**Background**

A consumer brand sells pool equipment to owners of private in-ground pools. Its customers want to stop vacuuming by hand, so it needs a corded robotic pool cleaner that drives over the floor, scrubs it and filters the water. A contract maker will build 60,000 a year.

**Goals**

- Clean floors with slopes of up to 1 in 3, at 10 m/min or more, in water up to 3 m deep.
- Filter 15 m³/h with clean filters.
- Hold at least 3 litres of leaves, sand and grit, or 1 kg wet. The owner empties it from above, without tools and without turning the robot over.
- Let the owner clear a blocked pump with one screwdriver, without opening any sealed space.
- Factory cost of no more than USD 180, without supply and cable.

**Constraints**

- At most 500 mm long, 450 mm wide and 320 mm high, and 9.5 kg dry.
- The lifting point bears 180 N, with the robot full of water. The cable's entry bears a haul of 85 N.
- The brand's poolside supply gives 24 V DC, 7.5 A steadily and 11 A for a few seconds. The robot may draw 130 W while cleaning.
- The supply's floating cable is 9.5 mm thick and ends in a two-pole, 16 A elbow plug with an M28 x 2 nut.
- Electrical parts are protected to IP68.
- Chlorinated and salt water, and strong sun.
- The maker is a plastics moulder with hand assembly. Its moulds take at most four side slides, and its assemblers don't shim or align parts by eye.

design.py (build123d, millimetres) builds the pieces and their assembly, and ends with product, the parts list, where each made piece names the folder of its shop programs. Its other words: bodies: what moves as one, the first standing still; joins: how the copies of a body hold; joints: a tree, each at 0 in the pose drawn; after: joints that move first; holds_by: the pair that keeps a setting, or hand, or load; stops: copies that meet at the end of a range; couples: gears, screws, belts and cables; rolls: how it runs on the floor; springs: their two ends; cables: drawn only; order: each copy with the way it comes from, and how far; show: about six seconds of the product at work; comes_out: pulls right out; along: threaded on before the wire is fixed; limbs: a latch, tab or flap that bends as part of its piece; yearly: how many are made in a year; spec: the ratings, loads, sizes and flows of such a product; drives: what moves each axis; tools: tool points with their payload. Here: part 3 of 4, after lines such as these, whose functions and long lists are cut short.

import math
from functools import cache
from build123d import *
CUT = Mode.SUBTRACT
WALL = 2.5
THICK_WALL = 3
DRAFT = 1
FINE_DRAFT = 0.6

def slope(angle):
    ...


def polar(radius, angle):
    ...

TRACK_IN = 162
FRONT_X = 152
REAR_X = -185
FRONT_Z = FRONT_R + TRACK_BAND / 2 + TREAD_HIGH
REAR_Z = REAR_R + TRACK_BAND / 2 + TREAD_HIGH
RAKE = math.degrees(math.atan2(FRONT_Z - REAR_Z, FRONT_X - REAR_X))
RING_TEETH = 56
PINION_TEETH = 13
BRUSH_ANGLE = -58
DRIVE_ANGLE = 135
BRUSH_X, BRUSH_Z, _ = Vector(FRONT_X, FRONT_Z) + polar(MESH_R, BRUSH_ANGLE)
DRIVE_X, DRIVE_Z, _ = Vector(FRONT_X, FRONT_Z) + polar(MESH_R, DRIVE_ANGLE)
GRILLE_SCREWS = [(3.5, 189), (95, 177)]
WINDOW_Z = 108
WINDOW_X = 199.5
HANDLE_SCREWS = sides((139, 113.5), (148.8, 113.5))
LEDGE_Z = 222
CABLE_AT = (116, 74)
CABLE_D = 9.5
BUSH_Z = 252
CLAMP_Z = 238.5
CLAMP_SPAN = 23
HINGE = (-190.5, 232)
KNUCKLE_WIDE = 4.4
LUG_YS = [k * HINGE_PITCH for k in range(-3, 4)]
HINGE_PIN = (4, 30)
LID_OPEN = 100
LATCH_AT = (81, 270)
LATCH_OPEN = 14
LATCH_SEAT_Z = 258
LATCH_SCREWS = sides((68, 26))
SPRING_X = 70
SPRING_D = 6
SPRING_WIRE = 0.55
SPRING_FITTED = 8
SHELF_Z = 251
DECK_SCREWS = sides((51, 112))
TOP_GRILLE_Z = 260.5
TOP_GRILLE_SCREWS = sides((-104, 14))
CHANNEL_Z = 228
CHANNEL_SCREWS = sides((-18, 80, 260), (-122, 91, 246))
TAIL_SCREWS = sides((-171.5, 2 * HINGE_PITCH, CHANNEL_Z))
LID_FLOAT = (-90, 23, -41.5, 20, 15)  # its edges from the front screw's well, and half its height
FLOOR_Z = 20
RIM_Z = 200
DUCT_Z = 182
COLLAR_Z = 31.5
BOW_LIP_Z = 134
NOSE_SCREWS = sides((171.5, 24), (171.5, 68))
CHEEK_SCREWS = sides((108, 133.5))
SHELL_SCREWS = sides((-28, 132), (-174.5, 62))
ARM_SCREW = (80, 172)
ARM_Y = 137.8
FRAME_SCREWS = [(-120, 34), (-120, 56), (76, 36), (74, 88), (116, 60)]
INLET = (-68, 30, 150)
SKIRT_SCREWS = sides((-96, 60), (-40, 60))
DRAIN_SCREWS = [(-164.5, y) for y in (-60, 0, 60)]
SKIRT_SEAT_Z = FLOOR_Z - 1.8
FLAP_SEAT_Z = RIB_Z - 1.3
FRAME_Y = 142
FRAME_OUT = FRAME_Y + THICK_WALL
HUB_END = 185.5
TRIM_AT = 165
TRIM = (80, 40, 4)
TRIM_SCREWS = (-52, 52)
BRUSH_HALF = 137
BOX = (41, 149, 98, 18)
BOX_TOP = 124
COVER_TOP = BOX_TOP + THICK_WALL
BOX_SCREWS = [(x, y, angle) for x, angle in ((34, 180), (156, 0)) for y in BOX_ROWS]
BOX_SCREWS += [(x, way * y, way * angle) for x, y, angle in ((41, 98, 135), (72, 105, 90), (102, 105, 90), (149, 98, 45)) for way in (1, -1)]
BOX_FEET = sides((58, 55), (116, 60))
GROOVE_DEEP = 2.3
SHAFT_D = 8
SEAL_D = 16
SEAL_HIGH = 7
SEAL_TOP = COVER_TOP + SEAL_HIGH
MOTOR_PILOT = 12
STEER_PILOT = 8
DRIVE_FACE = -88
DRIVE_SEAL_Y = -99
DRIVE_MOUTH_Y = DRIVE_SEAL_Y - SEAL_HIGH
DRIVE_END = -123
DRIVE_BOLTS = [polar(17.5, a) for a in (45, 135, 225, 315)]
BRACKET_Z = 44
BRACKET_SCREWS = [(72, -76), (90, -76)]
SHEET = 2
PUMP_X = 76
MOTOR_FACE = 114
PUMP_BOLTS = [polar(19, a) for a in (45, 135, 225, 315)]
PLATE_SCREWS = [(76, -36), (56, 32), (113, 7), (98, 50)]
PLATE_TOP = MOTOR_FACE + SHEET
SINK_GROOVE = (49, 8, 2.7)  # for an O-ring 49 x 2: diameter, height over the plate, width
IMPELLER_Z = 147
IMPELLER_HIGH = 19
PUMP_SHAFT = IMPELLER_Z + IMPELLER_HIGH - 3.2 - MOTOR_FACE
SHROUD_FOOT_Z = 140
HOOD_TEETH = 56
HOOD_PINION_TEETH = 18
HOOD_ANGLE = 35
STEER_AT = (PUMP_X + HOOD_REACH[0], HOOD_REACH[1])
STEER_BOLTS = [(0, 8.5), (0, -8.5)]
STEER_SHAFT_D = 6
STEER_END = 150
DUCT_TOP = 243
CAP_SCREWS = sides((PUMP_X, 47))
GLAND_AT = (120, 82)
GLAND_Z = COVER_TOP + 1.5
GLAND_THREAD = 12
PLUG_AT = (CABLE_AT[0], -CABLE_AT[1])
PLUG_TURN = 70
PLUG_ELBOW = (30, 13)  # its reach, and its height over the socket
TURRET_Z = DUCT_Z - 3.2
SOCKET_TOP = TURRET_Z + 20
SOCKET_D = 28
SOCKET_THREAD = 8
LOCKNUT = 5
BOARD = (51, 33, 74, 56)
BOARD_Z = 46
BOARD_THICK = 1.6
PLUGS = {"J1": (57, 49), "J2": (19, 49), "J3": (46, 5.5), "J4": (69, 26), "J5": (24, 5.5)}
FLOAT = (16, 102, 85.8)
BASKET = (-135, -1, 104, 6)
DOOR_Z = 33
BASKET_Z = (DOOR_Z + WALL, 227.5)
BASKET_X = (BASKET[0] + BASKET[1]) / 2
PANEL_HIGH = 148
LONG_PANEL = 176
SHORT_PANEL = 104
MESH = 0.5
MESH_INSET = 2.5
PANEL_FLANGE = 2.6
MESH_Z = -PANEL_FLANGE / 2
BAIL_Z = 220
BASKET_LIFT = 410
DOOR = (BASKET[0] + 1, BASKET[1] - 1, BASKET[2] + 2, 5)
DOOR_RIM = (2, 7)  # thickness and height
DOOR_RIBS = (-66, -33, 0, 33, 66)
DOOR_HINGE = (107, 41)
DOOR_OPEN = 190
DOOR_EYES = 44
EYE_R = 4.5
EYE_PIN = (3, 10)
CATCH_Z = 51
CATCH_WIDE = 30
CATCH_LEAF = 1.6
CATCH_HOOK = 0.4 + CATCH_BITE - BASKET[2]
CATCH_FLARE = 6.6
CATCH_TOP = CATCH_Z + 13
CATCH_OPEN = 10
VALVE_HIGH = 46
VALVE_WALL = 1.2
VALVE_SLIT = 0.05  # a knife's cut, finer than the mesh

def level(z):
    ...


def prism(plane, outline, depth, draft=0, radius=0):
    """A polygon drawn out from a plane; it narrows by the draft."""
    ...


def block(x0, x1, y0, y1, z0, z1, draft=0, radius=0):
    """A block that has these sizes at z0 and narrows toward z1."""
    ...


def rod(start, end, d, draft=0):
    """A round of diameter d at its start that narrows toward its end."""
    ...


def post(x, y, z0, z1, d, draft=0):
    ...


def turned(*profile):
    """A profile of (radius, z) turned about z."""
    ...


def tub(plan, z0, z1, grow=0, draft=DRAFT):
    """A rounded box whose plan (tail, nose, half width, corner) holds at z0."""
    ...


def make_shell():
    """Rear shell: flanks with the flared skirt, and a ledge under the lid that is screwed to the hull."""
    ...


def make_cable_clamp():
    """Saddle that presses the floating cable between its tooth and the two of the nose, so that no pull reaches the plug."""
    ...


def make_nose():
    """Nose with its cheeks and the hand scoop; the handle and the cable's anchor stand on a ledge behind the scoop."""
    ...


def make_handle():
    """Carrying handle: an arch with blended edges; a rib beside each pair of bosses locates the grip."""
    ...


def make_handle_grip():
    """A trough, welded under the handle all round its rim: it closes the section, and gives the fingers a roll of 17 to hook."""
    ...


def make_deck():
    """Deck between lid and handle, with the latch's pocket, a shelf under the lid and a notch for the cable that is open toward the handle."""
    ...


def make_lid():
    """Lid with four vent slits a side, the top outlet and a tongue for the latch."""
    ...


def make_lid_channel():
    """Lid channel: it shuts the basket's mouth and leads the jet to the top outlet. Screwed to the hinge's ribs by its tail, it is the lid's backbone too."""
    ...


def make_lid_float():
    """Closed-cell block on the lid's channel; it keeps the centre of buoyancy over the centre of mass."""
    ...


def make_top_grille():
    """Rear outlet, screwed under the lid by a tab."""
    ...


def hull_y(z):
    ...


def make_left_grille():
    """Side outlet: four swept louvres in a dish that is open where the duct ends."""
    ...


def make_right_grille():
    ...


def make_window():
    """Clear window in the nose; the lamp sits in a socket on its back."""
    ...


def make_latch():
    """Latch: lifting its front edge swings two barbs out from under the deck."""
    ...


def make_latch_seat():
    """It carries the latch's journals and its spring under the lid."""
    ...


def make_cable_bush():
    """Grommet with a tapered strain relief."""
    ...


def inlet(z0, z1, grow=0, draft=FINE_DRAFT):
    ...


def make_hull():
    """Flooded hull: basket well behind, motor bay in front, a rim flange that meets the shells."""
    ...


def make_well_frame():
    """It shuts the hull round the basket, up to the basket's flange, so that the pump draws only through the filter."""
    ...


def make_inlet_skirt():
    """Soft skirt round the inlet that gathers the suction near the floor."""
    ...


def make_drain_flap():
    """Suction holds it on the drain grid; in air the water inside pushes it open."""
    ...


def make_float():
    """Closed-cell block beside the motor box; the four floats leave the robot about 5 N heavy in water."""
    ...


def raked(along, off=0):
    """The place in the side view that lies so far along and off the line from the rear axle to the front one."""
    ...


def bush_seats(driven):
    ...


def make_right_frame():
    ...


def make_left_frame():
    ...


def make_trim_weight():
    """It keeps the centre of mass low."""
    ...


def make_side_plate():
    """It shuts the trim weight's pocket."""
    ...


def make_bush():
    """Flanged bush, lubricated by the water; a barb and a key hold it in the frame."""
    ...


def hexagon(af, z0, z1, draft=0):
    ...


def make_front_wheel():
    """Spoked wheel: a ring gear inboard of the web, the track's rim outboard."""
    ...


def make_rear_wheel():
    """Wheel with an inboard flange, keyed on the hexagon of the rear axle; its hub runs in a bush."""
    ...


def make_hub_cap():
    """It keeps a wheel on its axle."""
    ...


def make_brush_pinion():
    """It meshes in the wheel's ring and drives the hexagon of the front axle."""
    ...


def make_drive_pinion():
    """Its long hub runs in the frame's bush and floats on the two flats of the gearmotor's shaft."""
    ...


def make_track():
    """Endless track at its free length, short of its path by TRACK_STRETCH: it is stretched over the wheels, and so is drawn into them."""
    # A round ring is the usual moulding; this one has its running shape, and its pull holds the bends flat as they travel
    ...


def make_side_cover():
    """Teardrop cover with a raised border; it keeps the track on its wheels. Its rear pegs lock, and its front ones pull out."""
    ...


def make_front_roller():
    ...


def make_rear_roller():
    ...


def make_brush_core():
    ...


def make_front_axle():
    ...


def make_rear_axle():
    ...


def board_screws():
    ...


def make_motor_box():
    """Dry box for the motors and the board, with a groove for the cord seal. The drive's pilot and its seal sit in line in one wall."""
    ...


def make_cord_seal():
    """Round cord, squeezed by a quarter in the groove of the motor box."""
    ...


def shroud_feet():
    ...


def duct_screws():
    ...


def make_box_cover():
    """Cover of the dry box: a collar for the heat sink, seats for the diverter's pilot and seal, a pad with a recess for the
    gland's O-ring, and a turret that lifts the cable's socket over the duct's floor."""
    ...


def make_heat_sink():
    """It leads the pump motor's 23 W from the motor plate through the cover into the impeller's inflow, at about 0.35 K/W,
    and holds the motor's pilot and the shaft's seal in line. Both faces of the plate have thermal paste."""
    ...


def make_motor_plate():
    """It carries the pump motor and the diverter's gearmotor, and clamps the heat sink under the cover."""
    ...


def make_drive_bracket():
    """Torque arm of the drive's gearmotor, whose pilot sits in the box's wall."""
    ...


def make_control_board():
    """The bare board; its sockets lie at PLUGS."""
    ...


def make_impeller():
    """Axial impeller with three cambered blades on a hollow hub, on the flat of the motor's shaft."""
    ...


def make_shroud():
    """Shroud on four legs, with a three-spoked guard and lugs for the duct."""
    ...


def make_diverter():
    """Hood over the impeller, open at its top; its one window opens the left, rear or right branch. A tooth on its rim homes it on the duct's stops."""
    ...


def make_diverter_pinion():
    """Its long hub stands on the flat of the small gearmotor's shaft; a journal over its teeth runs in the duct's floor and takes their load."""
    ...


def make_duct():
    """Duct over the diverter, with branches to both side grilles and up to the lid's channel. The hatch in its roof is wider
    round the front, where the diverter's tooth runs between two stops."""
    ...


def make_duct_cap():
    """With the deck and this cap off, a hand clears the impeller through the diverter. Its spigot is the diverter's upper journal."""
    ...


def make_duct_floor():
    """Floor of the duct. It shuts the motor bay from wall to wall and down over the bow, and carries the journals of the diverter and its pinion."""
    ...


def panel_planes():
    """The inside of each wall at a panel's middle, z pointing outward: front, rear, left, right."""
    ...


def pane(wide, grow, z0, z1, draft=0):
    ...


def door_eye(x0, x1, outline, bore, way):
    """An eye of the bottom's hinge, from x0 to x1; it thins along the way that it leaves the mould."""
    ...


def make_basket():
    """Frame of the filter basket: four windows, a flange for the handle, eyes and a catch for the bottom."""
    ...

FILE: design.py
def make_basket_handle():
    """Bail that lies on the basket's flange under the shut lid."""
    inner, reach = (BASKET[1] - BASKET[0]) / 2 + WALL + 0.3, BASKET[2] + 8
    outer = inner + 4
    with BuildPart() as bail:
        for way in (1, -1):
            add(prism(Plane.XY, [(-outer, 0), (outer, 0), (outer, reach), (-outer, reach)], way * EYE_R, FINE_DRAFT, 0.5))
        add(rod((-outer + 0.1, 0, 0), (outer - 0.1, 0, 0), 2 * EYE_R - 0.1))
        add([block(-inner, inner, -10, reach - 7, 0, way * 6, -FINE_DRAFT, 3) for way in (1, -1)], mode=CUT)
        add([block(2 - outer, outer - 2, reach - 4.7, reach - 2.3, way * 1.2, way * 6, -2) for way in (1, -1)], mode=CUT)
        add(rod((-80, 0, 0), (80, 0, 0), EYE_PIN[0] - 0.05), mode=CUT)
    return bail.part


def make_basket_bottom():
    """Bottom of the basket: a ribbed tray whose rim laps the frame all round, with the inlet's collar and a sprung catch that flares into a thumb ledge."""
    tail, nose, half, _ = BASKET
    y, z = DOOR_HINGE
    top, edge, (thick, high) = DOOR_Z + WALL, DOOR[2], DOOR_RIM
    foot = (BASKET_Z[0] - BASKET_Z[1]) * slope(DRAFT)
    leaf, hook, lip = CATCH_LEAF - edge, CATCH_HOOK, -edge - CATCH_FLARE
    tab = [
        (-edge, DOOR_Z), (leaf, DOOR_Z), (leaf, CATCH_Z), (hook, CATCH_Z), (hook, CATCH_Z + 1), (leaf - 0.4, CATCH_Z + 5.5),
        (lip + 1.6, CATCH_TOP), (lip + 0.4, CATCH_TOP), (lip, CATCH_TOP - 1.4), (-0.2 - edge, CATCH_Z + 4),
    ]
    with BuildPart() as rim:
        add(tub(BASKET, top, top + high, foot + 0.25 + thick))
        add(tub(BASKET, top, top + high, foot + 0.25, -2), mode=CUT)
        for way in (1, -1):
            add(block(BASKET_X + way * (DOOR_EYES - 0.4), BASKET_X + way * (DOOR_EYES + KNUCKLE_WIDE + 0.3), half - 10, edge, top, top + high, -FINE_DRAFT), mode=CUT)
    with BuildPart() as door:
        add([tub(DOOR, DOOR_Z, top, draft=0), rim.part, inlet(top, top + 11, WALL + 1.2, FINE_DRAFT)])
        add([block(tail - foot + WALL + 1, nose + foot - WALL - 1, rib - 1, rib + 1, top, top + 8, DRAFT) for rib in DOOR_RIBS])
        for way in (1, -1):
            x = BASKET_X + way * (DOOR_EYES + KNUCKLE_WIDE + 0.4)
            add(door_eye(x, x + way * KNUCKLE_WIDE, [(y - 4.49, z), (y - 4.65, DOOR_Z), (y + 4.65, DOOR_Z), (y + 4.49, z)], EYE_PIN[0] - 0.05, (0, 0, 1)))
        add(prism(Plane.YZ.offset(BASKET_X - 20), tab, 40) & block(BASKET_X - CATCH_WIDE / 2, BASKET_X + CATCH_WIDE / 2, -120, -90, DOOR_Z, CATCH_TOP + 1, FINE_DRAFT))
        add(inlet(DOOR_Z - 1, top + 12, 1.45), mode=CUT)
    return door.part


def valve_body(grow, high):
    """The room in the inlet valve, a wedge that ends in an edge at its lips."""
    _, wide, long = INLET
    with BuildPart() as body:
        for z, across_, along, corner in ((COLLAR_Z - DOOR_Z, wide + 0.1, long + 0.1, 3), (16, wide - 0.3, long - 0.3, 2.8), (high, VALVE_SLIT, long - 2, VALVE_SLIT / 4)):
            with BuildSketch(level(z)):
                RectangleRounded(across_ + 2 * grow, along + 2 * grow, corner + grow)
        loft(ruled=True)
    return body.part


def make_inlet_valve():
    """Duckbill, moulded shut, that keeps the debris in. Its bead snaps through the basket's collar, and its flange lies on the hull's."""
    _, wide, long = INLET
    plan, under_door = (-wide / 2, wide / 2, long / 2, 3), COLLAR_Z - DOOR_Z
    with BuildPart() as valve:
        add([valve_body(VALVE_WALL, VALVE_HIGH), tub(plan, under_door, 0, 5, 0), tub(plan, WALL + 11.1, WALL + 12.6, 2, 0)])
        add(valve_body(0, VALVE_HIGH), mode=CUT)
    return valve.part


def mesh_sheet(wide):
    return pane(wide, -MESH_INSET, MESH_Z - MESH / 2, MESH_Z + MESH / 2)


def barb_places(wide):
    return [Pos(x * wide / 4, 0) * Rot(0, 0, turn) for x in (1, -1) for turn in (0, 180)]


def barb_window():
    return block(-6, 6, PANEL_HIGH / 2 - 0.5, PANEL_HIGH / 2 + 5, -PANEL_FLANGE - 1, WALL + 0.1, DRAFT)


def panel(wide, bays):
    """Filter frame, moulded over its mesh: a flange inside the basket's wall, four barbs outside."""
    edge, top = PANEL_HIGH / 2, WALL + 0.1
    with BuildPart() as frame:
        add([pane(wide, 3, 0, -PANEL_FLANGE), pane(wide, -0.2, 0, top)])
        add([pane(wide, -5, -3, 0), pane(wide, -3.6, 0, 4, -2)], mode=CUT)
        ribs = [(wide * (k / bays - 0.5), 0, 1.3, edge - 3) for k in range(1, bays)] + [(0, 0, wide / 2 - 3, 1.3)]
        add([block(x - a, x + a, y - b, y + b, MESH_Z + MESH / 2, 1.8, 2) for x, y, a, b in ribs])
        with Locations(*barb_places(wide)):
            add(prism(Plane.YZ.offset(-5), [(edge - 2.4, top), (edge + 0.6, top), (edge + 0.6, top + 0.5), (edge - 0.8, top + 2), (edge - 2.4, top + 2)], 10))
            add(barb_window(), mode=CUT)
        add(mesh_sheet(wide), mode=CUT)
    return frame.part


def make_long_panel():
    with BuildPart() as frame:
        add(panel(LONG_PANEL, 4))
    return frame.part


def make_short_panel():
    with BuildPart() as frame:
        add(panel(SHORT_PANEL, 3))
    return frame.part


def make_long_mesh():
    with BuildPart() as cloth:
        add(mesh_sheet(LONG_PANEL))
    return cloth.part


def make_short_mesh():
    with BuildPart() as cloth:
        add(mesh_sheet(SHORT_PANEL))
    return cloth.part


# Bought parts


def lathed(*profile):
    with BuildPart() as part:
        add(turned(*profile))
    return part.part


def motor_case(profile, nose, shaft_d, bolts, bolt_d):
    """A motor's case behind its face at z = 0, with tapped holes, and a pilot of the diameter and length in nose."""
    r, long = nose[0] / 2, nose[1]
    with BuildPart() as case:
        add(turned((0, long), (r - 0.6, long), (r, long - 0.6), (r, 0), *profile))
        add([post(0, 0, long, -20, shaft_d + 0.06), *(post(x, y, 0, -7, bolt_d) for x, y in bolts)], mode=CUT)
    return case.part


def motor_shaft(d, flat, end, ways=(1,)):
    with BuildPart() as shaft:
        add(turned((0, -19.9), (d / 2, -19.9), (d / 2, end - 0.5), (d / 2 - 0.5, end), (0, end)))
        add([block(way * (d / 2 - 1), way * d, -d, d, flat, end) for way in ways], mode=CUT)
    return shaft.part


def make_pump_motor():
    return motor_case([(27, 0), (28.5, -1.5), (28.5, -62), (27.5, -62), (27.5, -72), (10, -73), (9, -77), (0, -77)], (MOTOR_PILOT, 6), SHAFT_D, PUMP_BOLTS, 4)


def make_pump_rotor():
    with BuildPart() as shaft:
        add(motor_shaft(SHAFT_D, IMPELLER_Z - MOTOR_FACE, PUMP_SHAFT))
        add(post(0, 0, PUMP_SHAFT, PUMP_SHAFT - 10, 4), mode=CUT)
    return shaft.part


def make_drive_motor():
    return motor_case([(21, 0), (21, -32), (14, -32), (14, -79), (13, -79), (13, -88), (0, -88)], (MOTOR_PILOT, 10), SHAFT_D, DRIVE_BOLTS, 3)


def make_drive_shaft():
    return motor_shaft(SHAFT_D, DRIVE_FACE - DRIVE_MOUTH_Y + 1, DRIVE_FACE - DRIVE_END, (1, -1))


def make_steer_motor():
    return motor_case([(12.5, 0), (12.5, -21), (12.2, -21), (12.2, -45), (11, -45), (11, -50), (0, -50)], (STEER_PILOT, 6), STEER_SHAFT_D, STEER_BOLTS, 3)


def make_steer_shaft():
    return motor_shaft(STEER_SHAFT_D, SEAL_TOP + 1 - MOTOR_FACE, STEER_END - MOTOR_FACE)


def make_shaft_seal(bore):
    r, lip = SEAL_D / 2, bore / 2
    return lathed((lip, 0), (r, 0), (r, SEAL_HIGH), (r - 1.2, SEAL_HIGH), (r - 1.2, 2), (lip + 1.4, 2), (lip + 1.4, 6), (lip, 6), (lip, 5), (lip + 0.5, 3), (lip, 1))


def make_tapping_screw(long):
    """Pan head, 3.5."""
    return lathed((0, -long), (0.35, -long), (1.75, 2.8 - long), (1.75, 0), (3.3, 0), (3.3, 1.6), (2.25, 2.9), (0, 2.9)) - cross_recess(2.9)


def make_flange_screw():
    """Pan head 3.5 x 13 with a flange of 9."""
    return lathed((0, -13), (0.35, -13), (1.75, -10.2), (1.75, 0), (4.5, 0), (4.5, 0.7), (3.2, 0.9), (2.25, 2.9), (0, 2.9)) - cross_recess(2.9)


def cross_recess(top):
    return block(-1.7, 1.7, -0.45, 0.45, top + 0.1, top - 1.6) + block(-0.45, 0.45, -1.7, 1.7, top + 0.1, top - 1.6)


def make_machine_screw(d, long):
    """ISO 7045."""
    head, high = {3: (2.8, 2.4), 4: (4, 3.1)}[d]
    return lathed((0, -long), (0.39 * d, -long), (d / 2, 0.12 * d - long), (d / 2, 0), (head, 0), (head, 0.45 * high), (0.6 * head, high), (0, high)) - cross_recess(high)


def make_pin(d, long):
    """ISO 8740; the three grooves that raise its crests are left out."""
    r = d / 2
    return lathed((0, 0), (r - 0.3, 0), (r, 0.3), (r, long - 0.3), (r - 0.3, long), (0, long))


def make_latch_spring():
    r = SPRING_D / 2
    return lathed((r - SPRING_WIRE, 0), (r, 0), (r, SPRING_FITTED), (r - SPRING_WIRE, SPRING_FITTED))


def make_cable_socket():
    """Panel socket; its flange sits on the turret at z = 0, its shank is M20 x 1.5 and its mouth M28 x 2."""
    r, top = SOCKET_D / 2, SOCKET_TOP - TURRET_Z
    neck = top - SOCKET_THREAD - 2
    return lathed((0, -12), (10, -12), (10, 0), (r + 1, 0), (r + 1, 3), (r - 1.5, 3), (r - 1.5, neck), (r, neck + 1.5), (r, top), (11.5, top), (11, top - 0.5), (11, 3), (0, 3))


def make_cable_plug():
    """Elbow plug; its flange sits on the socket's mouth at z = 0, and the cable leaves along x."""
    reach, high = PLUG_ELBOW
    with BuildPart() as plug:
        add(turned((0, -14), (10.4, -14), (10.9, -13.5), (10.9, -9.4), (9.45, -9.4), (9.45, -6.6), (10.9, -6.6), (10.9, 0), (13, 0), (13, 3), (7, 3), (7, high + 4), (4, high + 7), (0, high + 7)))
        add(rod((0, 0, high), (reach, 0, high), 13, 2))
    return plug.part


def make_plug_nut():
    r = SOCKET_D / 2
    with BuildPart() as nut:
        add(turned((r, -SOCKET_THREAD), (r + 2.7, -SOCKET_THREAD), (r + 2.4, 5), (r + 1.4, 6), (7.5, 6), (7.5, 3), (r, 3)))
        with PolarLocations(0, 8):
            add(block(r + 2, r + 4.5, -1.2, 1.2, -SOCKET_THREAD, 4, DRAFT))
    return nut.part


def make_locknut(d, af):
    with BuildPart() as nut:
        add(hexagon(af, 0, LOCKNUT))
        add(post(0, 0, 0, LOCKNUT, d), mode=CUT)
    return nut.part


def make_o_ring(bore):
    """Its cord is 2 thick."""
    with BuildPart() as ring:
        Torus(bore / 2 + 1, 1)
    return ring.part


def make_gland():
    """Cable gland M12 x 1.5; its flange shuts the O-ring's recess, and its insert is drawn tight on the lamp's lead."""
    with BuildPart() as gland:
        add(turned((2.5, -GLAND_THREAD), (6, -GLAND_THREAD), (6, 0), (10, 0), (10, 2), (6, 2), (6, 7), (8.35, 7), (8.35, 17), (6, 22), (1.5, 22), (1.5, 14), (2.5, 12)))
        add(hexagon(15, 2, 5.5) - post(0, 0, 0, 7, 6))
    return gland.part


def make_lamp():
    """Its soft body has two ribs that grip in the window's socket."""
    return lathed((0, -12), (3, -12), (3, -7), (3.5, -7), (3, -5), (3, -4.5), (3.5, -4.5), (3, -2.5), (3, -1), (2, 0), (0, 0))


def make_desiccant():
    with BuildPart() as sachet:
        Box(30, 44, 6, align=(Align.CENTER, Align.CENTER, Align.MIN))
        fillet(sachet.edges(), 2)
    return sachet.part


def on_axle(x, z, way, angle=0, out=0):
    """A place on an axle along y: z points out on that side, x at an angle above the floor."""
    return Plane((x, way * out, z), x_dir=(1, 0, 0), z_dir=(0, way, 0)).location * Rot(0, 0, -way * angle)


def pinion_angle(bearing):
    return bearing - (bearing - RAKE) * RING_TEETH / PINION_TEETH


def down(spots, z):
    return [Pos(x, y, z) for x, y, *_ in spots]


def up(spots, z):
    return [Pos(x, y, z) * Rot(180, 0, 0) for x, y, *_ in spots]


def pin_at(middle, way, long=EYE_PIN[1]):
    return Plane(Vector(middle) - Vector(way) * (long / 2), z_dir=way).location


WAYS = (-1, 1)
BRUSH_TURN = pinion_angle(BRUSH_ANGLE)
CORE_TURN = BRUSH_TURN + 60
DRIVE_TURN = pinion_angle(DRIVE_ANGLE)

HOOD_PINION_TURN = HOOD_ANGLE + 180 + 180 / HOOD_PINION_TEETH + HOOD_ANGLE * HOOD_TEETH / HOOD_PINION_TEETH
RING_RATIO = RING_TEETH / PINION_TEETH
HOOD_RATIO = HOOD_TEETH / HOOD_PINION_TEETH
TRIM_OUT = FRAME_OUT + TRIM[2]
BUSHES = [(way, *spot) for way in WAYS for spot in bush_seats(way < 0)]
CLAMP_PLACE = Pos(*CABLE_AT, CLAMP_Z) * Rot(0, -90, 0)
SCREWS = {
    "bracket": down(BRACKET_SCREWS, BRACKET_Z + SHEET),
    "board": down(board_screws(), BOARD_Z + BOARD_THICK),
    "plate": up(PLATE_SCREWS, MOTOR_FACE),
    "box": down(BOX_SCREWS, COVER_TOP),
    "shroud": down(shroud_feet(), SHROUD_FOOT_Z + WALL),
    "unit": up(BOX_FEET, FLOOR_Z),
    "duct": down(duct_screws(), DUCT_Z + 2 * WALL),
    "cap": down(CAP_SCREWS, DUCT_TOP + WALL),
    "clamp": [CLAMP_PLACE * Pos(0, way * CLAMP_SPAN / 2, THICK_WALL) for way in WAYS],
    "shell": down(SHELL_SCREWS, RIM_Z + 2 * WALL),
    "handle": up(HANDLE_SCREWS, LEDGE_Z - WALL),
    "nose": up(NOSE_SCREWS, BOW_LIP_Z),
    "deck": down(DECK_SCREWS, SHELF_Z + WALL),
    "channel": [place for spot in CHANNEL_SCREWS + TAIL_SCREWS for place in up([spot], spot[2])],
    "top grille": up(TOP_GRILLE_SCREWS, TOP_GRILLE_Z),
    "latch": up(LATCH_SCREWS, LATCH_SEAT_Z),
    **{f"arm {way}": [on_axle(*ARM_SCREW, way, out=ARM_Y + WALL)] for way in WAYS},
    **{f"grille {way}": [on_axle(x, z, -way, out=THICK_WALL - hull_y(z) + 0.06) for x, z in GRILLE_SCREWS] for way in WAYS},
    **{f"frame {way}": [on_axle(x, z, way, out=FRAME_OUT) for x, z in FRAME_SCREWS] for way in WAYS},
    **{f"trim {way}": [on_axle(*raked(TRIM_AT + a), way, out=TRIM_OUT + WALL) for a in TRIM_SCREWS] for way in WAYS},
    **{f"hub {way}": [on_axle(FRONT_X, FRONT_Z, way, out=HUB_END + 0.3 + WALL)] for way in WAYS},
}
FLANGE_SCREWS = up(SKIRT_SCREWS, SKIRT_SEAT_Z) + up(DRAIN_SCREWS, FLAP_SEAT_Z)
HINGE_PINS = [pin_at((HINGE[0], way * (LUG_YS[-1] + KNUCKLE_WIDE / 2 - HINGE_PIN[1] / 2), HINGE[1]), (0, 1, 0), HINGE_PIN[1]) for way in WAYS]
PINS = [
    *(pin_at((BASKET_X + way * ((BASKET[1] - BASKET[0]) / 2 + 2.2), 0, BAIL_Z), (1, 0, 0)) for way in WAYS),
    *(pin_at((BASKET_X + way * (DOOR_EYES + KNUCKLE_WIDE + 0.2), *DOOR_HINGE), (1, 0, 0)) for way in WAYS),
]
DRIVE_PLACE = on_axle(DRIVE_X, DRIVE_Z, -1, out=-DRIVE_FACE)
PLUG_PLACE = Pos(*PLUG_AT, SOCKET_TOP) * Rot(0, 0, PLUG_TURN)

if __name__ == "__main__":
    track, side_cover, front_wheel, rear_wheel, hub_cap = make_track(), make_side_cover(), make_front_wheel(), make_rear_wheel(), make_hub_cap()
    front_roller, rear_roller, brush_core, brush_pinion, bush = make_front_roller(), make_rear_roller(), make_brush_core(), make_brush_pinion(), make_bush()
    trim_weight, side_plate, foam, shaft_seal = make_trim_weight(), make_side_plate(), make_float(), make_shaft_seal(SHAFT_D)
    long_panel, short_panel, long_mesh, short_mesh = make_long_panel(), make_short_panel(), make_long_mesh(), make_short_mesh()
    screw, long_screw, flange_screw = make_tapping_screw(13), make_tapping_screw(32), make_flange_screw()
    m3_screw, m4_screw = make_machine_screw(3, 6), make_machine_screw(4, 8)
    lid_float, pin, hinge_pin = make_lid_float(), make_pin(*EYE_PIN), make_pin(*HINGE_PIN)
    assembly = Compound(children=[
        Pos() * make_hull(),  # Hull-1
        Pos() * make_well_frame(),  # Well frame-1
        Pos() * make_shell(),  # Shell-1
        Pos() * make_nose(),  # Nose-1
        Pos() * make_deck(),  # Deck-1
        Pos() * make_handle(),  # Handle-1
        Pos() * make_handle_grip(),  # Handle grip-1
        Pos() * make_right_grille(),  # Right grille-1
        Pos() * make_left_grille(),  # Left grille-1
        Pos() * make_window(),  # Window-1
        Pos(WINDOW_X - 2.2, 0, WINDOW_Z) * Rot(0, 90, 0) * make_lamp(),  # Lamp-1
        Pos(*CABLE_AT, BUSH_Z) * make_cable_bush(),  # Cable bush-1
        Pos() * make_lid(),  # Lid-1
        Pos() * make_lid_channel(),  # Lid channel-1
        *[Pos(x, y, CHANNEL_Z + WALL + LID_FLOAT[-1]) * Rot(180 * (y < 0), 0, 0) * lid_float for x, y, _ in CHANNEL_SCREWS[:2]],  # Lid float
        Pos() * make_top_grille(),  # Top grille-1
        Pos() * make_latch(),  # Latch-1
        Pos() * make_latch_seat(),  # Latch seat-1
        Pos(SPRING_X, 0, LATCH_SEAT_Z + 2) * make_latch_spring(),  # Latch spring-1
        Pos() * make_inlet_skirt(),  # Inlet skirt-1
        Pos() * make_drain_flap(),  # Drain flap-1
        *[on_axle((FLOAT[0] + FLOAT[1]) / 2, FLOOR_Z + THICK_WALL + FLOAT[2] / 2, way, out=110.4) * foam for way in WAYS],  # Float
        on_axle(0, 0, -1) * make_right_frame(),  # Right frame-1
        on_axle(0, 0, -1) * make_left_frame(),  # Left frame-1
        *[on_axle(*raked(TRIM_AT), way, RAKE, FRAME_OUT) * trim_weight for way in WAYS],  # Trim weight
        *[on_axle(*raked(TRIM_AT), way, RAKE, TRIM_OUT) * side_plate for way in WAYS],  # Side plate
        *[on_axle(x, z, way, out=out) * bush for way, x, z, out in BUSHES],  # Bush
        *[on_axle(FRONT_X, FRONT_Z, way, RAKE) * front_wheel for way in WAYS],  # Front wheel
        *[on_axle(REAR_X, REAR_Z, way, RAKE) * rear_wheel for way in WAYS],  # Rear wheel
        *[on_axle(x, z, way, out=out) * hub_cap for x, z, out in ((FRONT_X, FRONT_Z, HUB_END + 0.3), (REAR_X, REAR_Z, HUB_END)) for way in WAYS],  # Hub cap
        *[on_axle(REAR_X, REAR_Z, way, RAKE) * track for way in WAYS],  # Track
        *[on_axle(REAR_X, REAR_Z, way, RAKE) * side_cover for way in WAYS],  # Side cover
        on_axle(DRIVE_X, DRIVE_Z, -1, DRIVE_TURN) * make_drive_pinion(),  # Drive pinion-1
        *[on_axle(BRUSH_X, BRUSH_Z, way, BRUSH_TURN) * brush_pinion for way in WAYS],  # Brush pinion
        on_axle(BRUSH_X, BRUSH_Z, -1, BRUSH_TURN) * make_front_axle(),  # Front axle-1
        on_axle(REAR_X, REAR_Z, -1, RAKE) * make_rear_axle(),  # Rear axle-1
        *[on_axle(x, z, -1, turn) * brush_core for x, z, turn in ((BRUSH_X, BRUSH_Z, CORE_TURN), (REAR_X, REAR_Z, RAKE))],  # Brush core
        *[on_axle(BRUSH_X, BRUSH_Z, -1, CORE_TURN + 90, -way * BRUSH_HALF / 2) * front_roller for way in WAYS],  # Front roller
        *[on_axle(REAR_X, REAR_Z, -1, RAKE, -way * BRUSH_HALF / 2) * rear_roller for way in WAYS],  # Rear roller
        Pos() * make_motor_box(),  # Motor box-1
        Pos((BOX[0] + BOX[1]) / 2, 0, BOX_TOP - GROOVE_DEEP / 2) * make_cord_seal(),  # Cord seal-1
        Pos() * make_box_cover(),  # Box cover-1
        Pos() * make_drive_bracket(),  # Drive bracket-1
        DRIVE_PLACE * make_drive_motor(),  # Drive gearmotor-1
        DRIVE_PLACE * Rot(0, 0, DRIVE_TURN) * make_drive_shaft(),  # Drive shaft-1
        Pos(0, 0, MOTOR_FACE) * make_motor_plate(),  # Motor plate-1
        Pos(PUMP_X, 0, MOTOR_FACE) * make_pump_motor(),  # Pump motor-1
        Pos(PUMP_X, 0, MOTOR_FACE) * make_pump_rotor(),  # Pump rotor-1
        Pos(*STEER_AT, MOTOR_FACE) * make_steer_motor(),  # Diverter gearmotor-1
        Pos(*STEER_AT, MOTOR_FACE) * Rot(0, 0, HOOD_PINION_TURN) * make_steer_shaft(),  # Diverter shaft-1
        Pos(PUMP_X, 0, PLATE_TOP) * make_heat_sink(),  # Heat sink-1
        Pos(PUMP_X, 0, PLATE_TOP + SINK_GROOVE[1] + SINK_GROOVE[2] / 2) * make_o_ring(SINK_GROOVE[0]),  # Sink O-ring-1
        *[place * shaft_seal for place in (on_axle(DRIVE_X, DRIVE_Z, -1, out=-DRIVE_SEAL_Y), Pos(PUMP_X, 0, COVER_TOP))],  # Shaft seal
        Pos(*STEER_AT, COVER_TOP) * make_shaft_seal(STEER_SHAFT_D),  # Diverter seal-1
        Pos(*BOARD[:2], BOARD_Z) * make_control_board(),  # Control board-1
        on_axle(82, 90, 1, out=DRIVE_FACE) * make_desiccant(),  # Desiccant-1
        Pos(*GLAND_AT, GLAND_Z) * make_gland(),  # Gland-1
        Pos(*GLAND_AT, (COVER_TOP + GLAND_Z) / 2) * make_o_ring(12),  # Gland O-ring-1
        Pos(*GLAND_AT, BOX_TOP - LOCKNUT) * make_locknut(12, 17),  # Gland nut-1
        Pos(*PLUG_AT, TURRET_Z) * make_cable_socket(),  # Cable socket-1
        Pos(*PLUG_AT, TURRET_Z - THICK_WALL - LOCKNUT) * make_locknut(20, 26),  # Socket nut-1
        PLUG_PLACE * make_cable_plug(),  # Cable plug-1
        PLUG_PLACE * Pos(0, 0, -8) * make_o_ring(18),  # Plug O-ring-1
        PLUG_PLACE * make_plug_nut(),  # Plug nut-1
        CLAMP_PLACE * make_cable_clamp(),  # Cable clamp-1
        Pos(PUMP_X, 0, IMPELLER_Z) * make_impeller(),  # Impeller-1
        Pos(PUMP_X, 0, 0) * make_shroud(),  # Shroud-1
        Pos(PUMP_X, 0, 0) * make_diverter(),  # Diverter-1
        Pos(*STEER_AT, 0) * Rot(0, 0, HOOD_PINION_TURN) * make_diverter_pinion(),  # Diverter pinion-1
        Pos() * make_duct_floor(),  # Duct floor-1
        Pos() * make_duct(),  # Duct-1
        Pos(PUMP_X, 0, 0) * make_duct_cap(),  # Duct cap-1
        Pos() * make_basket(),  # Basket-1
        Pos(BASKET_X, 0, BAIL_Z) * make_basket_handle(),  # Basket handle-1
        Pos() * make_basket_bottom(),  # Basket bottom-1
        Pos(INLET[0], 0, DOOR_Z) * make_inlet_valve(),  # Inlet valve-1
        *[plane.location * long_panel for plane in panel_planes()[:2]],  # Long panel
        *[plane.location * long_mesh for plane in panel_planes()[:2]],  # Long mesh
        *[plane.location * short_panel for plane in panel_planes()[2:]],  # Short panel
        *[plane.location * short_mesh for plane in panel_planes()[2:]],  # Short mesh
        *[place * pin for place in PINS],  # Pin
        *[place * hinge_pin for place in HINGE_PINS],  # Hinge pin
        *[place * long_screw for place in up(CHEEK_SCREWS, RIM_Z - THICK_WALL)],  # Long screw
        *[place * flange_screw for place in FLANGE_SCREWS],  # Flange screw
        *[place * screw for places in SCREWS.values() for place in places],  # Screw
        *[DRIVE_PLACE * Pos(x, y, SHEET) * m3_screw for x, y in DRIVE_BOLTS],  # M3 screw
        *[Pos(*STEER_AT, MOTOR_FACE) * Pos(x, y, SHEET) * m3_screw for x, y in STEER_BOLTS],  # M3 screw
        *[Pos(PUMP_X + x, y, PLATE_TOP) * m4_screw for x, y in PUMP_BOLTS],  # M4 screw
        Pos(PUMP_X, 0, IMPELLER_Z + IMPELLER_HIGH) * m4_screw,  # M4 screw-5
        *[on_axle(REAR_X, REAR_Z, way, out=HUB_END + WALL) * m4_screw for way in WAYS],  # M4 screw
    ])


def copies(name, *numbers):
    return [f"{name}-{n}" for n in numbers]


def screws(group):
    first = sum(len(SCREWS[name]) for name in list(SCREWS)[:list(SCREWS).index(group)])
    return copies("Screw", *range(first + 1, first + 1 + len(SCREWS[group])))


def put(names, way=None, travel=30, **more):
    return {"put": [names] if isinstance(names, str) else names, **({"from": way, "travel": travel} if way else {}), **more}


def made(name, material, finish, **more):
    return {name: {"folder": name.lower().replace(" ", "_"), "material": material, "finish": finish, **more}}


def tapped(d, spots, z0, z1, pitch=None, male=False):
    return [{"male": male, "d": d, "pitch": pitch or {3: 0.5, 4: 0.7}[d], "from": [x, y, z0], "to": [x, y, z1]} for x, y in spots]


def side_steps(way):
    """One side frame with its bushes and trim weight."""
    n, out = 1 + (way > 0), [0, way, 0]
    return [
        put(("Right frame-1", "Left frame-1")[way > 0], out),
        put(screws(f"frame {way}"), out),
        put([f"Bush-{k + 1}" for k, spot in enumerate(BUSHES) if spot[0] == way], out),
        put(f"Trim weight-{n}", out),
        put(f"Side plate-{n}", out),
        put(screws(f"trim {way}"), out),
    ]


def wheel_steps(way):
    """Pinions, wheels, track and cover of one side."""
    n, out = 1 + (way > 0), [0, way, 0]
    return [
        put([f"Brush pinion-{n}"] + ["Drive pinion-1"] * (way < 0), out, 80),
        put([f"Front wheel-{n}", f"Rear wheel-{n}"], out, 60),
        put(copies("Hub cap", n, n + 2), out),
        put([*screws(f"hub {way}"), f"M4 screw-{5 + n}"], out),
        put(f"Track-{n}", out, 50),
        put(f"Side cover-{n}", out, 50),
    ]


def lead(d, finish, *points):
    """A cable on the hull through points, heading at each along the line from the one before to the one after unless a way is given."""
    through = []
    for k, point in enumerate(points):
        way = point[3:] or tuple((Vector(*points[min(k + 1, len(points) - 1)][:3]) - Vector(*points[max(k - 1, 0)][:3])).normalized())
        through.append(["hull", list(point[:3]), [round(v, 3) for v in way]])
    return {"d": d, "finish": finish, "through": through}


def socket(name):
    x, y = PLUGS[name]
    return BOARD[0] + x, BOARD[1] + y, BOARD_Z + BOARD_THICK + 7


UP, DOWN, FORE, AFT, LEFT, RIGHT = [0, 0, 1], [0, 0, -1], [1, 0, 0], [-1, 0, 0], [0, 1, 0], [0, -1, 0]
PLUG_END = (*(PLUG_PLACE * Pos(PLUG_ELBOW[0], 0, PLUG_ELBOW[1])).position, *polar(1, PLUG_TURN), 0)
GREY, BLUE, BLACK, PALE, WHITE = "#4b525a plastic", "#0794ea plastic", "#17191c plastic", "#e3e8ec plastic", "white plastic"
PUMP = "brushless DC motor 24 V 75 W, 2800 rpm, 57 mm, with built-in driver and ball bearings"
DRIVE = "DC motor with planetary gearbox, 24 V 20 W, 72:1, 125 rpm, 42 mm, with Hall encoder"
STEER = "DC motor with spur gearbox, 24 V 2 W, 150:1, 30 rpm, 25 mm, with Hall encoder"
PLUG = "two-pole elbow plug IP68, 30 V 16 A, with captive nut M28 x 2, moulded on the floating cable"

product = {
    "name": "Robotic pool cleaner",
    "yearly": 60000,
    "pieces": {
        **made("Hull", "PP-GF30", BLACK),
        **made("Well frame", "PP", BLACK),
        **made("Shell", "ASA", GREY),
        **made("Nose", "ASA", GREY),
        **made("Deck", "ASA", GREY),
        **made("Lid", "ASA", GREY),
        **made("Lid channel", "ABS", BLACK),
        **made("Lid float", "foam", BLACK),
        **made("Handle", "ASA", BLUE),
        **made("Handle grip", "ASA", BLUE),
        **made("Right grille", "ASA", BLUE),
        **made("Left grille", "ASA", BLUE),
        **made("Top grille", "ASA", BLUE),
        **made("Side cover", "ASA", BLUE),
        **made("Latch", "acetal (POM)", BLUE),
        **made("Latch seat", "ABS", BLACK),
        **made("Latch spring", "stainless steel 304", "stainless steel"),  # 316 wire would bear salt pools better
        **made("Window", "PC", "#8fe8c0 plastic"),
        **made("Cable bush", "rubber EPDM", "black rubber"),
        **made("Cable clamp", "PP-GF30", BLACK),
        **made("Inlet skirt", "rubber EPDM", "black rubber"),
        **made("Drain flap", "rubber EPDM", "black rubber"),
        **made("Float", "foam", WHITE),
        **made("Right frame", "PP-GF30", BLACK),
        **made("Left frame", "PP-GF30", BLACK),
        **made("Trim weight", "stainless steel 316", "stainless steel"),
        **made("Side plate", "PP", BLACK),
        **made("Bush", "HDPE", BLACK),
        **made("Front wheel", "acetal (POM)", BLACK),
        **made("Rear wheel", "acetal (POM)", BLACK),
        **made("Hub cap", "acetal (POM)", BLACK),
        **made("Track", "TPU", PALE),  # polyether grade, 95 Shore A
        **made("Drive pinion", "acetal (POM)", WHITE),
        **made("Brush pinion", "acetal (POM)", WHITE),
        **made("Front axle", "stainless steel 316", "stainless steel"),
        **made("Rear axle", "stainless steel 316", "stainless steel"),
        **made("Brush core", "ABS", BLACK),
        **made("Front roller", "TPE", PALE),
        **made("Rear roller", "TPE", PALE),
        **made("Motor box", "PP-GF30", BLACK),
        **made("Cord seal", "rubber NBR", "black rubber"),
        **made("Box cover", "PP-GF30", BLACK),
        **made("Drive bracket", "aluminium 5052-H32", "aluminium"),
        **made("Motor plate", "aluminium 5052-H32", "aluminium"),
        **made("Heat sink", "aluminium 6061-T6", "#55585c aluminium"),
        **made("Control board", "FR4", "green plastic"),
        **made("Impeller", "PP-GF30", "#e8e2c8 plastic"),
        **made("Shroud", "PP-GF30", BLACK),
        **made("Diverter", "acetal (POM)", BLACK),
        **made("Diverter pinion", "acetal (POM)", WHITE),
        **made("Duct floor", "PP", BLACK),
        **made("Duct", "PP", BLACK),
        **made("Duct cap", "PP", BLACK),
        **made("Basket", "PP", WHITE),
        **made("Basket handle", "PP-GF30", WHITE),
        **made("Basket bottom", "PP", WHITE),
        **made("Inlet valve", "rubber EPDM", "black rubber"),
        **made("Long panel", "PP", BLACK),
        **made("Short panel", "PP", BLACK),
        **made("Long mesh", "fabric", "white fabric"),
        **made("Short mesh", "fabric", "white fabric"),
        "Pump motor": {"bought": PUMP, "finish": "zinc steel", "grams": 950, "threads": tapped(4, PUMP_BOLTS, 0, -7)},
        "Pump rotor": {"bought": PUMP, "finish": "stainless steel", "material": "stainless steel 316", "grams": 26, "threads": tapped(4, [(0, 0)], PUMP_SHAFT, PUMP_SHAFT - 10)},
        "Drive gearmotor": {"bought": DRIVE, "finish": "zinc steel", "grams": 400, "threads": tapped(3, DRIVE_BOLTS, 0, -7)},
        "Drive shaft": {"bought": DRIVE, "finish": "stainless steel", "material": "stainless steel 316", "grams": 21},
        "Diverter gearmotor": {"bought": STEER, "finish": "zinc steel", "grams": 90, "threads": tapped(3, STEER_BOLTS, 0, -7)},
        "Diverter shaft": {"bought": STEER, "finish": "stainless steel", "material": "stainless steel 316", "grams": 14},
        "Shaft seal": {"bought": "twin-lip shaft seal 8 x 16 x 7, NBR", "finish": "black rubber", "material": "rubber NBR", "grams": 2},
        "Diverter seal": {"bought": "twin-lip shaft seal 6 x 16 x 7, NBR", "finish": "black rubber", "material": "rubber NBR", "grams": 2},
        "Cable plug": {"bought": PLUG, "finish": BLACK, "material": "PVC", "grams": 20},
        "Plug nut": {"bought": PLUG, "finish": WHITE, "material": "acetal (POM)", "grams": 8, "threads": tapped(SOCKET_D, [(0, 0)], -SOCKET_THREAD, 1, 2)},
        "Cable socket": {
            "bought": "two-pole panel socket IP68, 30 V 16 A, with gasket", "finish": BLACK, "material": "PA6", "grams": 14,
            "threads": tapped(SOCKET_D, [(0, 0)], SOCKET_TOP - TURRET_Z, SOCKET_TOP - TURRET_Z - SOCKET_THREAD - 0.5, 2, True) + tapped(20, [(0, 0)], 0, -12, 1.5, True),
        },
        "Socket nut": {"bought": "locknut M20 x 1.5", "finish": BLACK, "material": "PA6", "grams": 2, "threads": tapped(20, [(0, 0)], 0, LOCKNUT, 1.5)},
        "Gland nut": {"bought": "locknut M12 x 1.5", "finish": BLACK, "material": "PA6", "grams": 1, "threads": tapped(12, [(0, 0)], 0, LOCKNUT, 1.5)},
        "Plug O-ring": {"bought": "ORING 18x2", "material": "rubber NBR"},
        "Sink O-ring": {"bought": "ORING 49x2", "material": "rubber NBR"},
        "Gland O-ring": {"bought": "ORING 12x2", "material": "rubber NBR"},
        "Gland": {
            "bought": "flanged cable gland M12 x 1.5, long thread, IP68 to 5 bar, for leads of 2 to 5 mm", "finish": BLACK, "material": "PA6", "grams": 5,
            "threads": tapped(12, [(0, 0)], -1.5, -GLAND_THREAD, 1.5, True),
        },
        "Lamp": {"bought": "potted green LED indicator 6 mm, 3.3 V 10 mA, IP68, push-in silicone body", "finish": "green plastic", "material": "silicone", "grams": 2},
        "Desiccant": {"bought": "self-adhesive silica gel sachet 5 g", "finish": "#c9a66b paper", "material": "card", "grams": 5},
        "Pin": {"bought": "grooved pin ISO 8740, 3 x 10, A4", "material": "stainless steel 316", "finish": "stainless steel", "grams": 0.6},
        "Hinge pin": {"bought": "grooved pin ISO 8740, 4 x 30, A4", "material": "stainless steel 316", "finish": "stainless steel", "grams": 3},
        "Flange screw": {
            "bought": "thread-forming flange-head screw for plastics 3.5 x 13, A4", "material": "stainless steel 316", "finish": "stainless steel", "grams": 1.4,
            "threads": tapped(3.5, [(0, 0)], 0, -13, -1.3, True),
        },
        "Screw": {"bought": "TAPPING 3.5x13", "material": "stainless steel 316", "finish": "stainless steel"},
        "Long screw": {"bought": "TAPPING 3.5x32", "material": "stainless steel 316", "finish": "stainless steel"},
        # The M3 and M4 screws come with a locking patch, which their names leave out
        "M3 screw": {"bought": "ISO7045 M3x6", "material": "stainless steel 316", "finish": "stainless steel"},
        "M4 screw": {"bought": "ISO7045 M4x8", "material": "stainless steel 316", "finish": "stainless steel"},
    },
    "bodies": {
        "hull": ["Hull-1"],
        "drive": ["Drive shaft-1", "Drive pinion-1"],
        "right wheel": ["Front wheel-1"],
        "left wheel": ["Front wheel-2"],
        "front brush": ["Front axle-1", "Brush core-1", *copies("Front roller", 1, 2), *copies("Brush pinion", 1, 2)],
        "rear axle": ["Rear axle-1", "Brush core-2", *copies("Rear roller", 1, 2), *copies("Rear wheel", 1, 2), *copies("Hub cap", 3, 4), *copies("M4 screw", 6, 7)],
        "impeller": ["Pump rotor-1", "Impeller-1", "M4 screw-5"],
        "diverter drive": ["Diverter shaft-1", "Diverter pinion-1"],
        "diverter": ["Diverter-1"],
        "lid": ["Lid-1", "Lid channel-1", *copies("Lid float", 1, 2), "Top grille-1", "Latch seat-1", "Latch spring-1", *screws("channel"), *screws("top grille"), *screws("latch")],
        "latch": ["Latch-1"],
        "basket": ["Basket-1", *(f"{size} {kind}-{n}" for size in ("Long", "Short") for kind in ("panel", "mesh") for n in (1, 2))],
        "basket handle": ["Basket handle-1", *copies("Pin", 1, 2)],
        "basket bottom": ["Basket bottom-1", "Inlet valve-1", *copies("Pin", 3, 4)],
    },
    "joins": [
        *([f"Bush-{k + 1}", ("Right frame-1", "Left frame-1")[spot[0] > 0], "snap"] for k, spot in enumerate(BUSHES)),
        ["Side cover-1", "Right frame-1", "snap"], ["Side cover-2", "Left frame-1", "snap"],
        ["Handle grip-1", "Handle-1", "weld"],  # ultrasonically; the energy director on the grip's rim is left out
        ["Window-1", "Nose-1", "glue"], ["Lamp-1", "Window-1", "press"], ["Cable bush-1", "Deck-1", "snap"],
        ["Shaft seal-1", "Motor box-1", "press"], ["Shaft seal-2", "Heat sink-1", "press"], ["Diverter seal-1", "Box cover-1", "press"],
        ["Desiccant-1", "Drive bracket-1", "glue"], ["Inlet valve-1", "Basket bottom-1", "snap"],
        *([f"Pin-{n + 1}", ("Basket handle-1", "Basket bottom-1")[n // 2], "press"] for n in range(4)),
        *([name, "Shell-1", "press"] for name in copies("Hinge pin", 1, 2)),
        *([name, "Lid channel-1", "glue"] for name in copies("Lid float", 1, 2)),
        # The rollers are only stretched on; the core's eight sides drive them and the frames keep them in place
        *([f"{end} roller-{n}", f"Brush core-{k}", "press"] for k, end in ((1, "Front"), (2, "Rear")) for n in (1, 2)),
        *([f"{size} mesh-{n}", f"{size} panel-{n}", "overmould"] for size in ("Long", "Short") for n in (1, 2)),
        *([f"{size} panel-{n}", "Basket-1", "snap"] for size in ("Long", "Short") for n in (1, 2)),
    ],
    "joints": [
        {"name": "drive", "type": "hinge", "on": "hull", "moves": "drive", "at": [DRIVE_X, -FRAME_Y, DRIVE_Z], "axis": LEFT},
        {"name": "right wheel", "type": "hinge", "on": "hull", "moves": "right wheel", "at": [FRONT_X, -TRACK_IN, FRONT_Z], "axis": LEFT},
        {"name": "front brush", "type": "hinge", "on": "hull", "moves": "front brush", "at": [BRUSH_X, 0, BRUSH_Z], "axis": LEFT},
        {"name": "left wheel", "type": "hinge", "on": "hull", "moves": "left wheel", "at": [FRONT_X, TRACK_IN, FRONT_Z], "axis": LEFT},
        {"name": "rear axle", "type": "hinge", "on": "hull", "moves": "rear axle", "at": [REAR_X, 0, REAR_Z], "axis": LEFT},
        {"name": "impeller", "type": "hinge", "on": "hull", "moves": "impeller", "at": [PUMP_X, 0, IMPELLER_Z], "axis": UP},
        {"name": "diverter", "type": "hinge", "on": "hull", "moves": "diverter", "at": [PUMP_X, 0, DUCT_Z], "axis": UP, "range": [-90, 90]},
        {"name": "diverter drive", "type": "hinge", "on": "hull", "moves": "diverter drive", "at": [*STEER_AT, COVER_TOP], "axis": UP},
        {"name": "lid", "type": "hinge", "on": "hull", "moves": "lid", "at": [HINGE[0], 0, HINGE[1]], "axis": RIGHT, "range": [0, LID_OPEN], "after": {"latch": LATCH_OPEN}, "holds_by": ["Latch-1", "Deck-1"]},
        {"name": "latch", "type": "hinge", "on": "lid", "moves": "latch", "at": [LATCH_AT[0], 0, LATCH_AT[1]], "axis": RIGHT, "range": [0, LATCH_OPEN]},
        {"name": "basket", "type": "slide", "on": "hull", "moves": "basket", "at": [BASKET_X, 0, DOOR_Z], "axis": UP, "range": [0, BASKET_LIFT], "comes_out": True, "after": {"latch": LATCH_OPEN, "lid": LID_OPEN}, "holds_by": "hand"},
        {"name": "basket handle", "type": "hinge", "on": "basket", "moves": "basket handle", "at": [BASKET_X, 0, BAIL_Z], "axis": FORE, "range": [0, 180], "after": {"latch": LATCH_OPEN, "lid": LID_OPEN}},
        {"name": "basket bottom", "type": "hinge", "on": "basket", "moves": "basket bottom", "at": [BASKET_X, *DOOR_HINGE], "axis": FORE, "range": [0, DOOR_OPEN], "after": {"latch": LATCH_OPEN, "lid": LID_OPEN, "basket": BASKET_LIFT, "catch": CATCH_OPEN}, "holds_by": ["Basket bottom-1", "Basket-1"]},
    ],
    "limbs": [{"name": "catch", "of": "Basket bottom-1", "box": [[BASKET_X - CATCH_WIDE, -DOOR[2] - CATCH_FLARE - 1, DOOR_Z + WALL + DOOR_RIM[1] + 0.2], [BASKET_X + CATCH_WIDE, 3 - BASKET[2], CATCH_TOP + 1]], "at": [BASKET_X, -BASKET[2] - 1.2, DOOR_Z + WALL + 1], "axis": FORE, "range": [0, CATCH_OPEN]}],
    "stops": [
        {"joint": "lid", "at": LID_OPEN, "between": ["Lid-1", "Shell-1"]},
        *({"joint": "diverter", "at": angle, "between": ["Diverter-1", "Duct-1"]} for angle in (-90, 90)),
        {"joint": "latch", "at": LATCH_OPEN, "between": ["Latch-1", "Latch seat-1"]},
        *({"joint": "basket handle", "at": angle, "between": ["Basket handle-1", "Basket-1"]} for angle in (0, 180)),
    ],
    "springs": [{"copy": "Latch spring-1", "from": ["lid", [SPRING_X, 0, LATCH_SEAT_Z + 2]], "to": ["latch", [SPRING_X, 0, LATCH_SEAT_Z + 2 + SPRING_FITTED]]}],
    "couples": [
        {"follows": "right wheel", "drive": "drive", "ratio": 1 / RING_RATIO, "between": ["Front wheel-1", "Drive pinion-1"]},
        {"follows": "front brush", "drive": "right wheel", "ratio": RING_RATIO, "between": ["Brush pinion-1", "Front wheel-1"]},
        {"follows": "left wheel", "drive": "front brush", "ratio": 1 / RING_RATIO, "between": ["Front wheel-2", "Brush pinion-2"]},
        {"follows": "rear axle", "drive": "right wheel", "between": ["Rear wheel-1", "Front wheel-1"], "belt": "Track-1"},
        {"follows": "rear axle", "drive": "left wheel", "between": ["Rear wheel-2", "Front wheel-2"], "belt": "Track-2"},
        {"follows": "diverter drive", "drive": "diverter", "ratio": -HOOD_RATIO, "between": ["Diverter pinion-1", "Diverter-1"]},
    ],
    "rolls": {"along": FORE, "wheels": [["rear axle", "Rear roller-1"], ["rear axle", "Rear roller-2"]], "driven_by": "rear axle"},
    "drives": [
        {"joint": "drive", "by": ["Drive gearmotor-1", "Drive shaft-1"], "rated": 1.1, "peak": 2.1, "speed": 750},
        {"joint": "impeller", "by": ["Pump motor-1", "Pump rotor-1"], "rated": 0.25, "peak": 0.5, "speed": 16800},
        # The diverter's gearmotor turns it through the pinion; these figures hold at the hood
        {"joint": "diverter", "by": ["Diverter gearmotor-1", "Diverter shaft-1"], "rated": 0.9, "peak": 2, "speed": 58},
    ],
    "tools": [{"on": "Basket bottom-1", "at": [BASKET_X, 0, DOOR_Z + 60], "payload_kg": 1}],
    # The poolside supply, the swivel and its float lie over a metre up the floating cable, which is drawn to 630 mm
    # Rail 24 V, 7.5 A steady and 11 A for seconds, from the poolside supply through the floating cable (2 x 1.5 mm2) and its
    # 16 A plug to J1 (XT30, 15 A) and the 12 A fuse F1; the supply's button cuts it. All three motors at their peaks take 10.2 A.
    # Rail 3.3 V, 0.1 A, from U1: controller U2, gyroscope U3, both Hall encoders, the lamp.
    # Pump motor and its built-in driver: switch Q1 with shunt R1, lead to J2 (VH, 10 A), 4 A, 8 A at its peak.
    # Drive gearmotor and its encoder: bridge U4, lead to J3 (XH, six poles), 1 A, limited to 1.9 A.
    # Diverter gearmotor and its encoder: bridge U5, lead to J4 (PH, six poles), 0.1 A, limited to 0.24 A.
    # Lamp: switch Q2, lead through the gland to J5 (XH, two poles), 10 mA.
    # Each lead from the cover has a loop, so that it is plugged in while the cover is held 100 mm over the box.
    "cables": [
        lead(
            CABLE_D, "#0a86e6 rubber", PLUG_END, (133, -19, 207), (134, 12, 197), (123, 56, 199), (*CABLE_AT, CLAMP_Z - 8, *UP), (*CABLE_AT, BUSH_Z + 8, *UP),
            (95, 74, 308), (59, 74, 356), (30, 74, 400), (11, 74, 448), (0, 74, 511), (-4, 74, 567), (-4, 74, 630, *UP),
        ),
        lead(
            4, "red rubber", (*PLUG_AT, TURRET_Z - 12, *DOWN), (106, -79, 140), (100, -70, 116), (102, -46, 113), (122, -28, 120), (140, -7, 107), (140, 33, 98),
            (139, 62, 75), (137, 88, 88), (114, 86, 103), (99, 78, 86), (*socket("J1"), *DOWN),
        ),
        lead(4, "red rubber", (PUMP_X, 28.5, 85, *LEFT), (83, 48, 88), (90, 72, 104), (67, 91, 111), (48, 68, 112), (56, 52, 100), (75, 64, 83), (*socket("J2"), *DOWN)),
        lead(4, "black rubber", (DRIVE_X - 7, DRIVE_FACE + 88, DRIVE_Z - 7, -0.4, 0.9, 0), (103, 28, 82), (*socket("J3"), *DOWN)),
        lead(3, "black rubber", (STEER_AT[0], STEER_AT[1] + 12.2, 70.5, *LEFT), (125, 68, 68), (126, 85, 90), (128, 66, 116), (118, 47, 103), (111, 52, 80), (*socket("J4"), *DOWN)),
        lead(
            3, "black rubber", (WINDOW_X - 14.2, 0, WINDOW_Z, *AFT), (170.2, 0, 123.5, *UP), (170.5, 0, 137, *UP), (155, 0, 152.5, *AFT), (138, 20, 158), (138, 60, 170),
            (*GLAND_AT, COVER_TOP + 26, *DOWN), (*GLAND_AT, BOX_TOP - 8, *DOWN), (108, 74, 98), (97, 50, 86), (94, 58, 67), (89, 81, 76), (80, 70, 90), (86, 46, 76), (*socket("J5"), *DOWN),
        ),
    ],
    "order": [
        put("Hull-1"),

        {"group": "drive motor", "steps": [put(["Drive gearmotor-1", "Drive shaft-1"]), put("Drive bracket-1", RIGHT, 45), put(copies("M3 screw", 1, 2, 3, 4), RIGHT), put("Desiccant-1", LEFT)]},
        {"group": "pump motors", "steps": [
            put("Motor plate-1"), put(["Pump motor-1", "Pump rotor-1"], DOWN, 60), put(["Diverter gearmotor-1", "Diverter shaft-1"], DOWN, 50),
            put([*copies("M4 screw", 1, 2, 3, 4), *copies("M3 screw", 5, 6)], UP), put("Heat sink-1", UP, 60), put("Sink O-ring-1", UP, 60),
        ]},
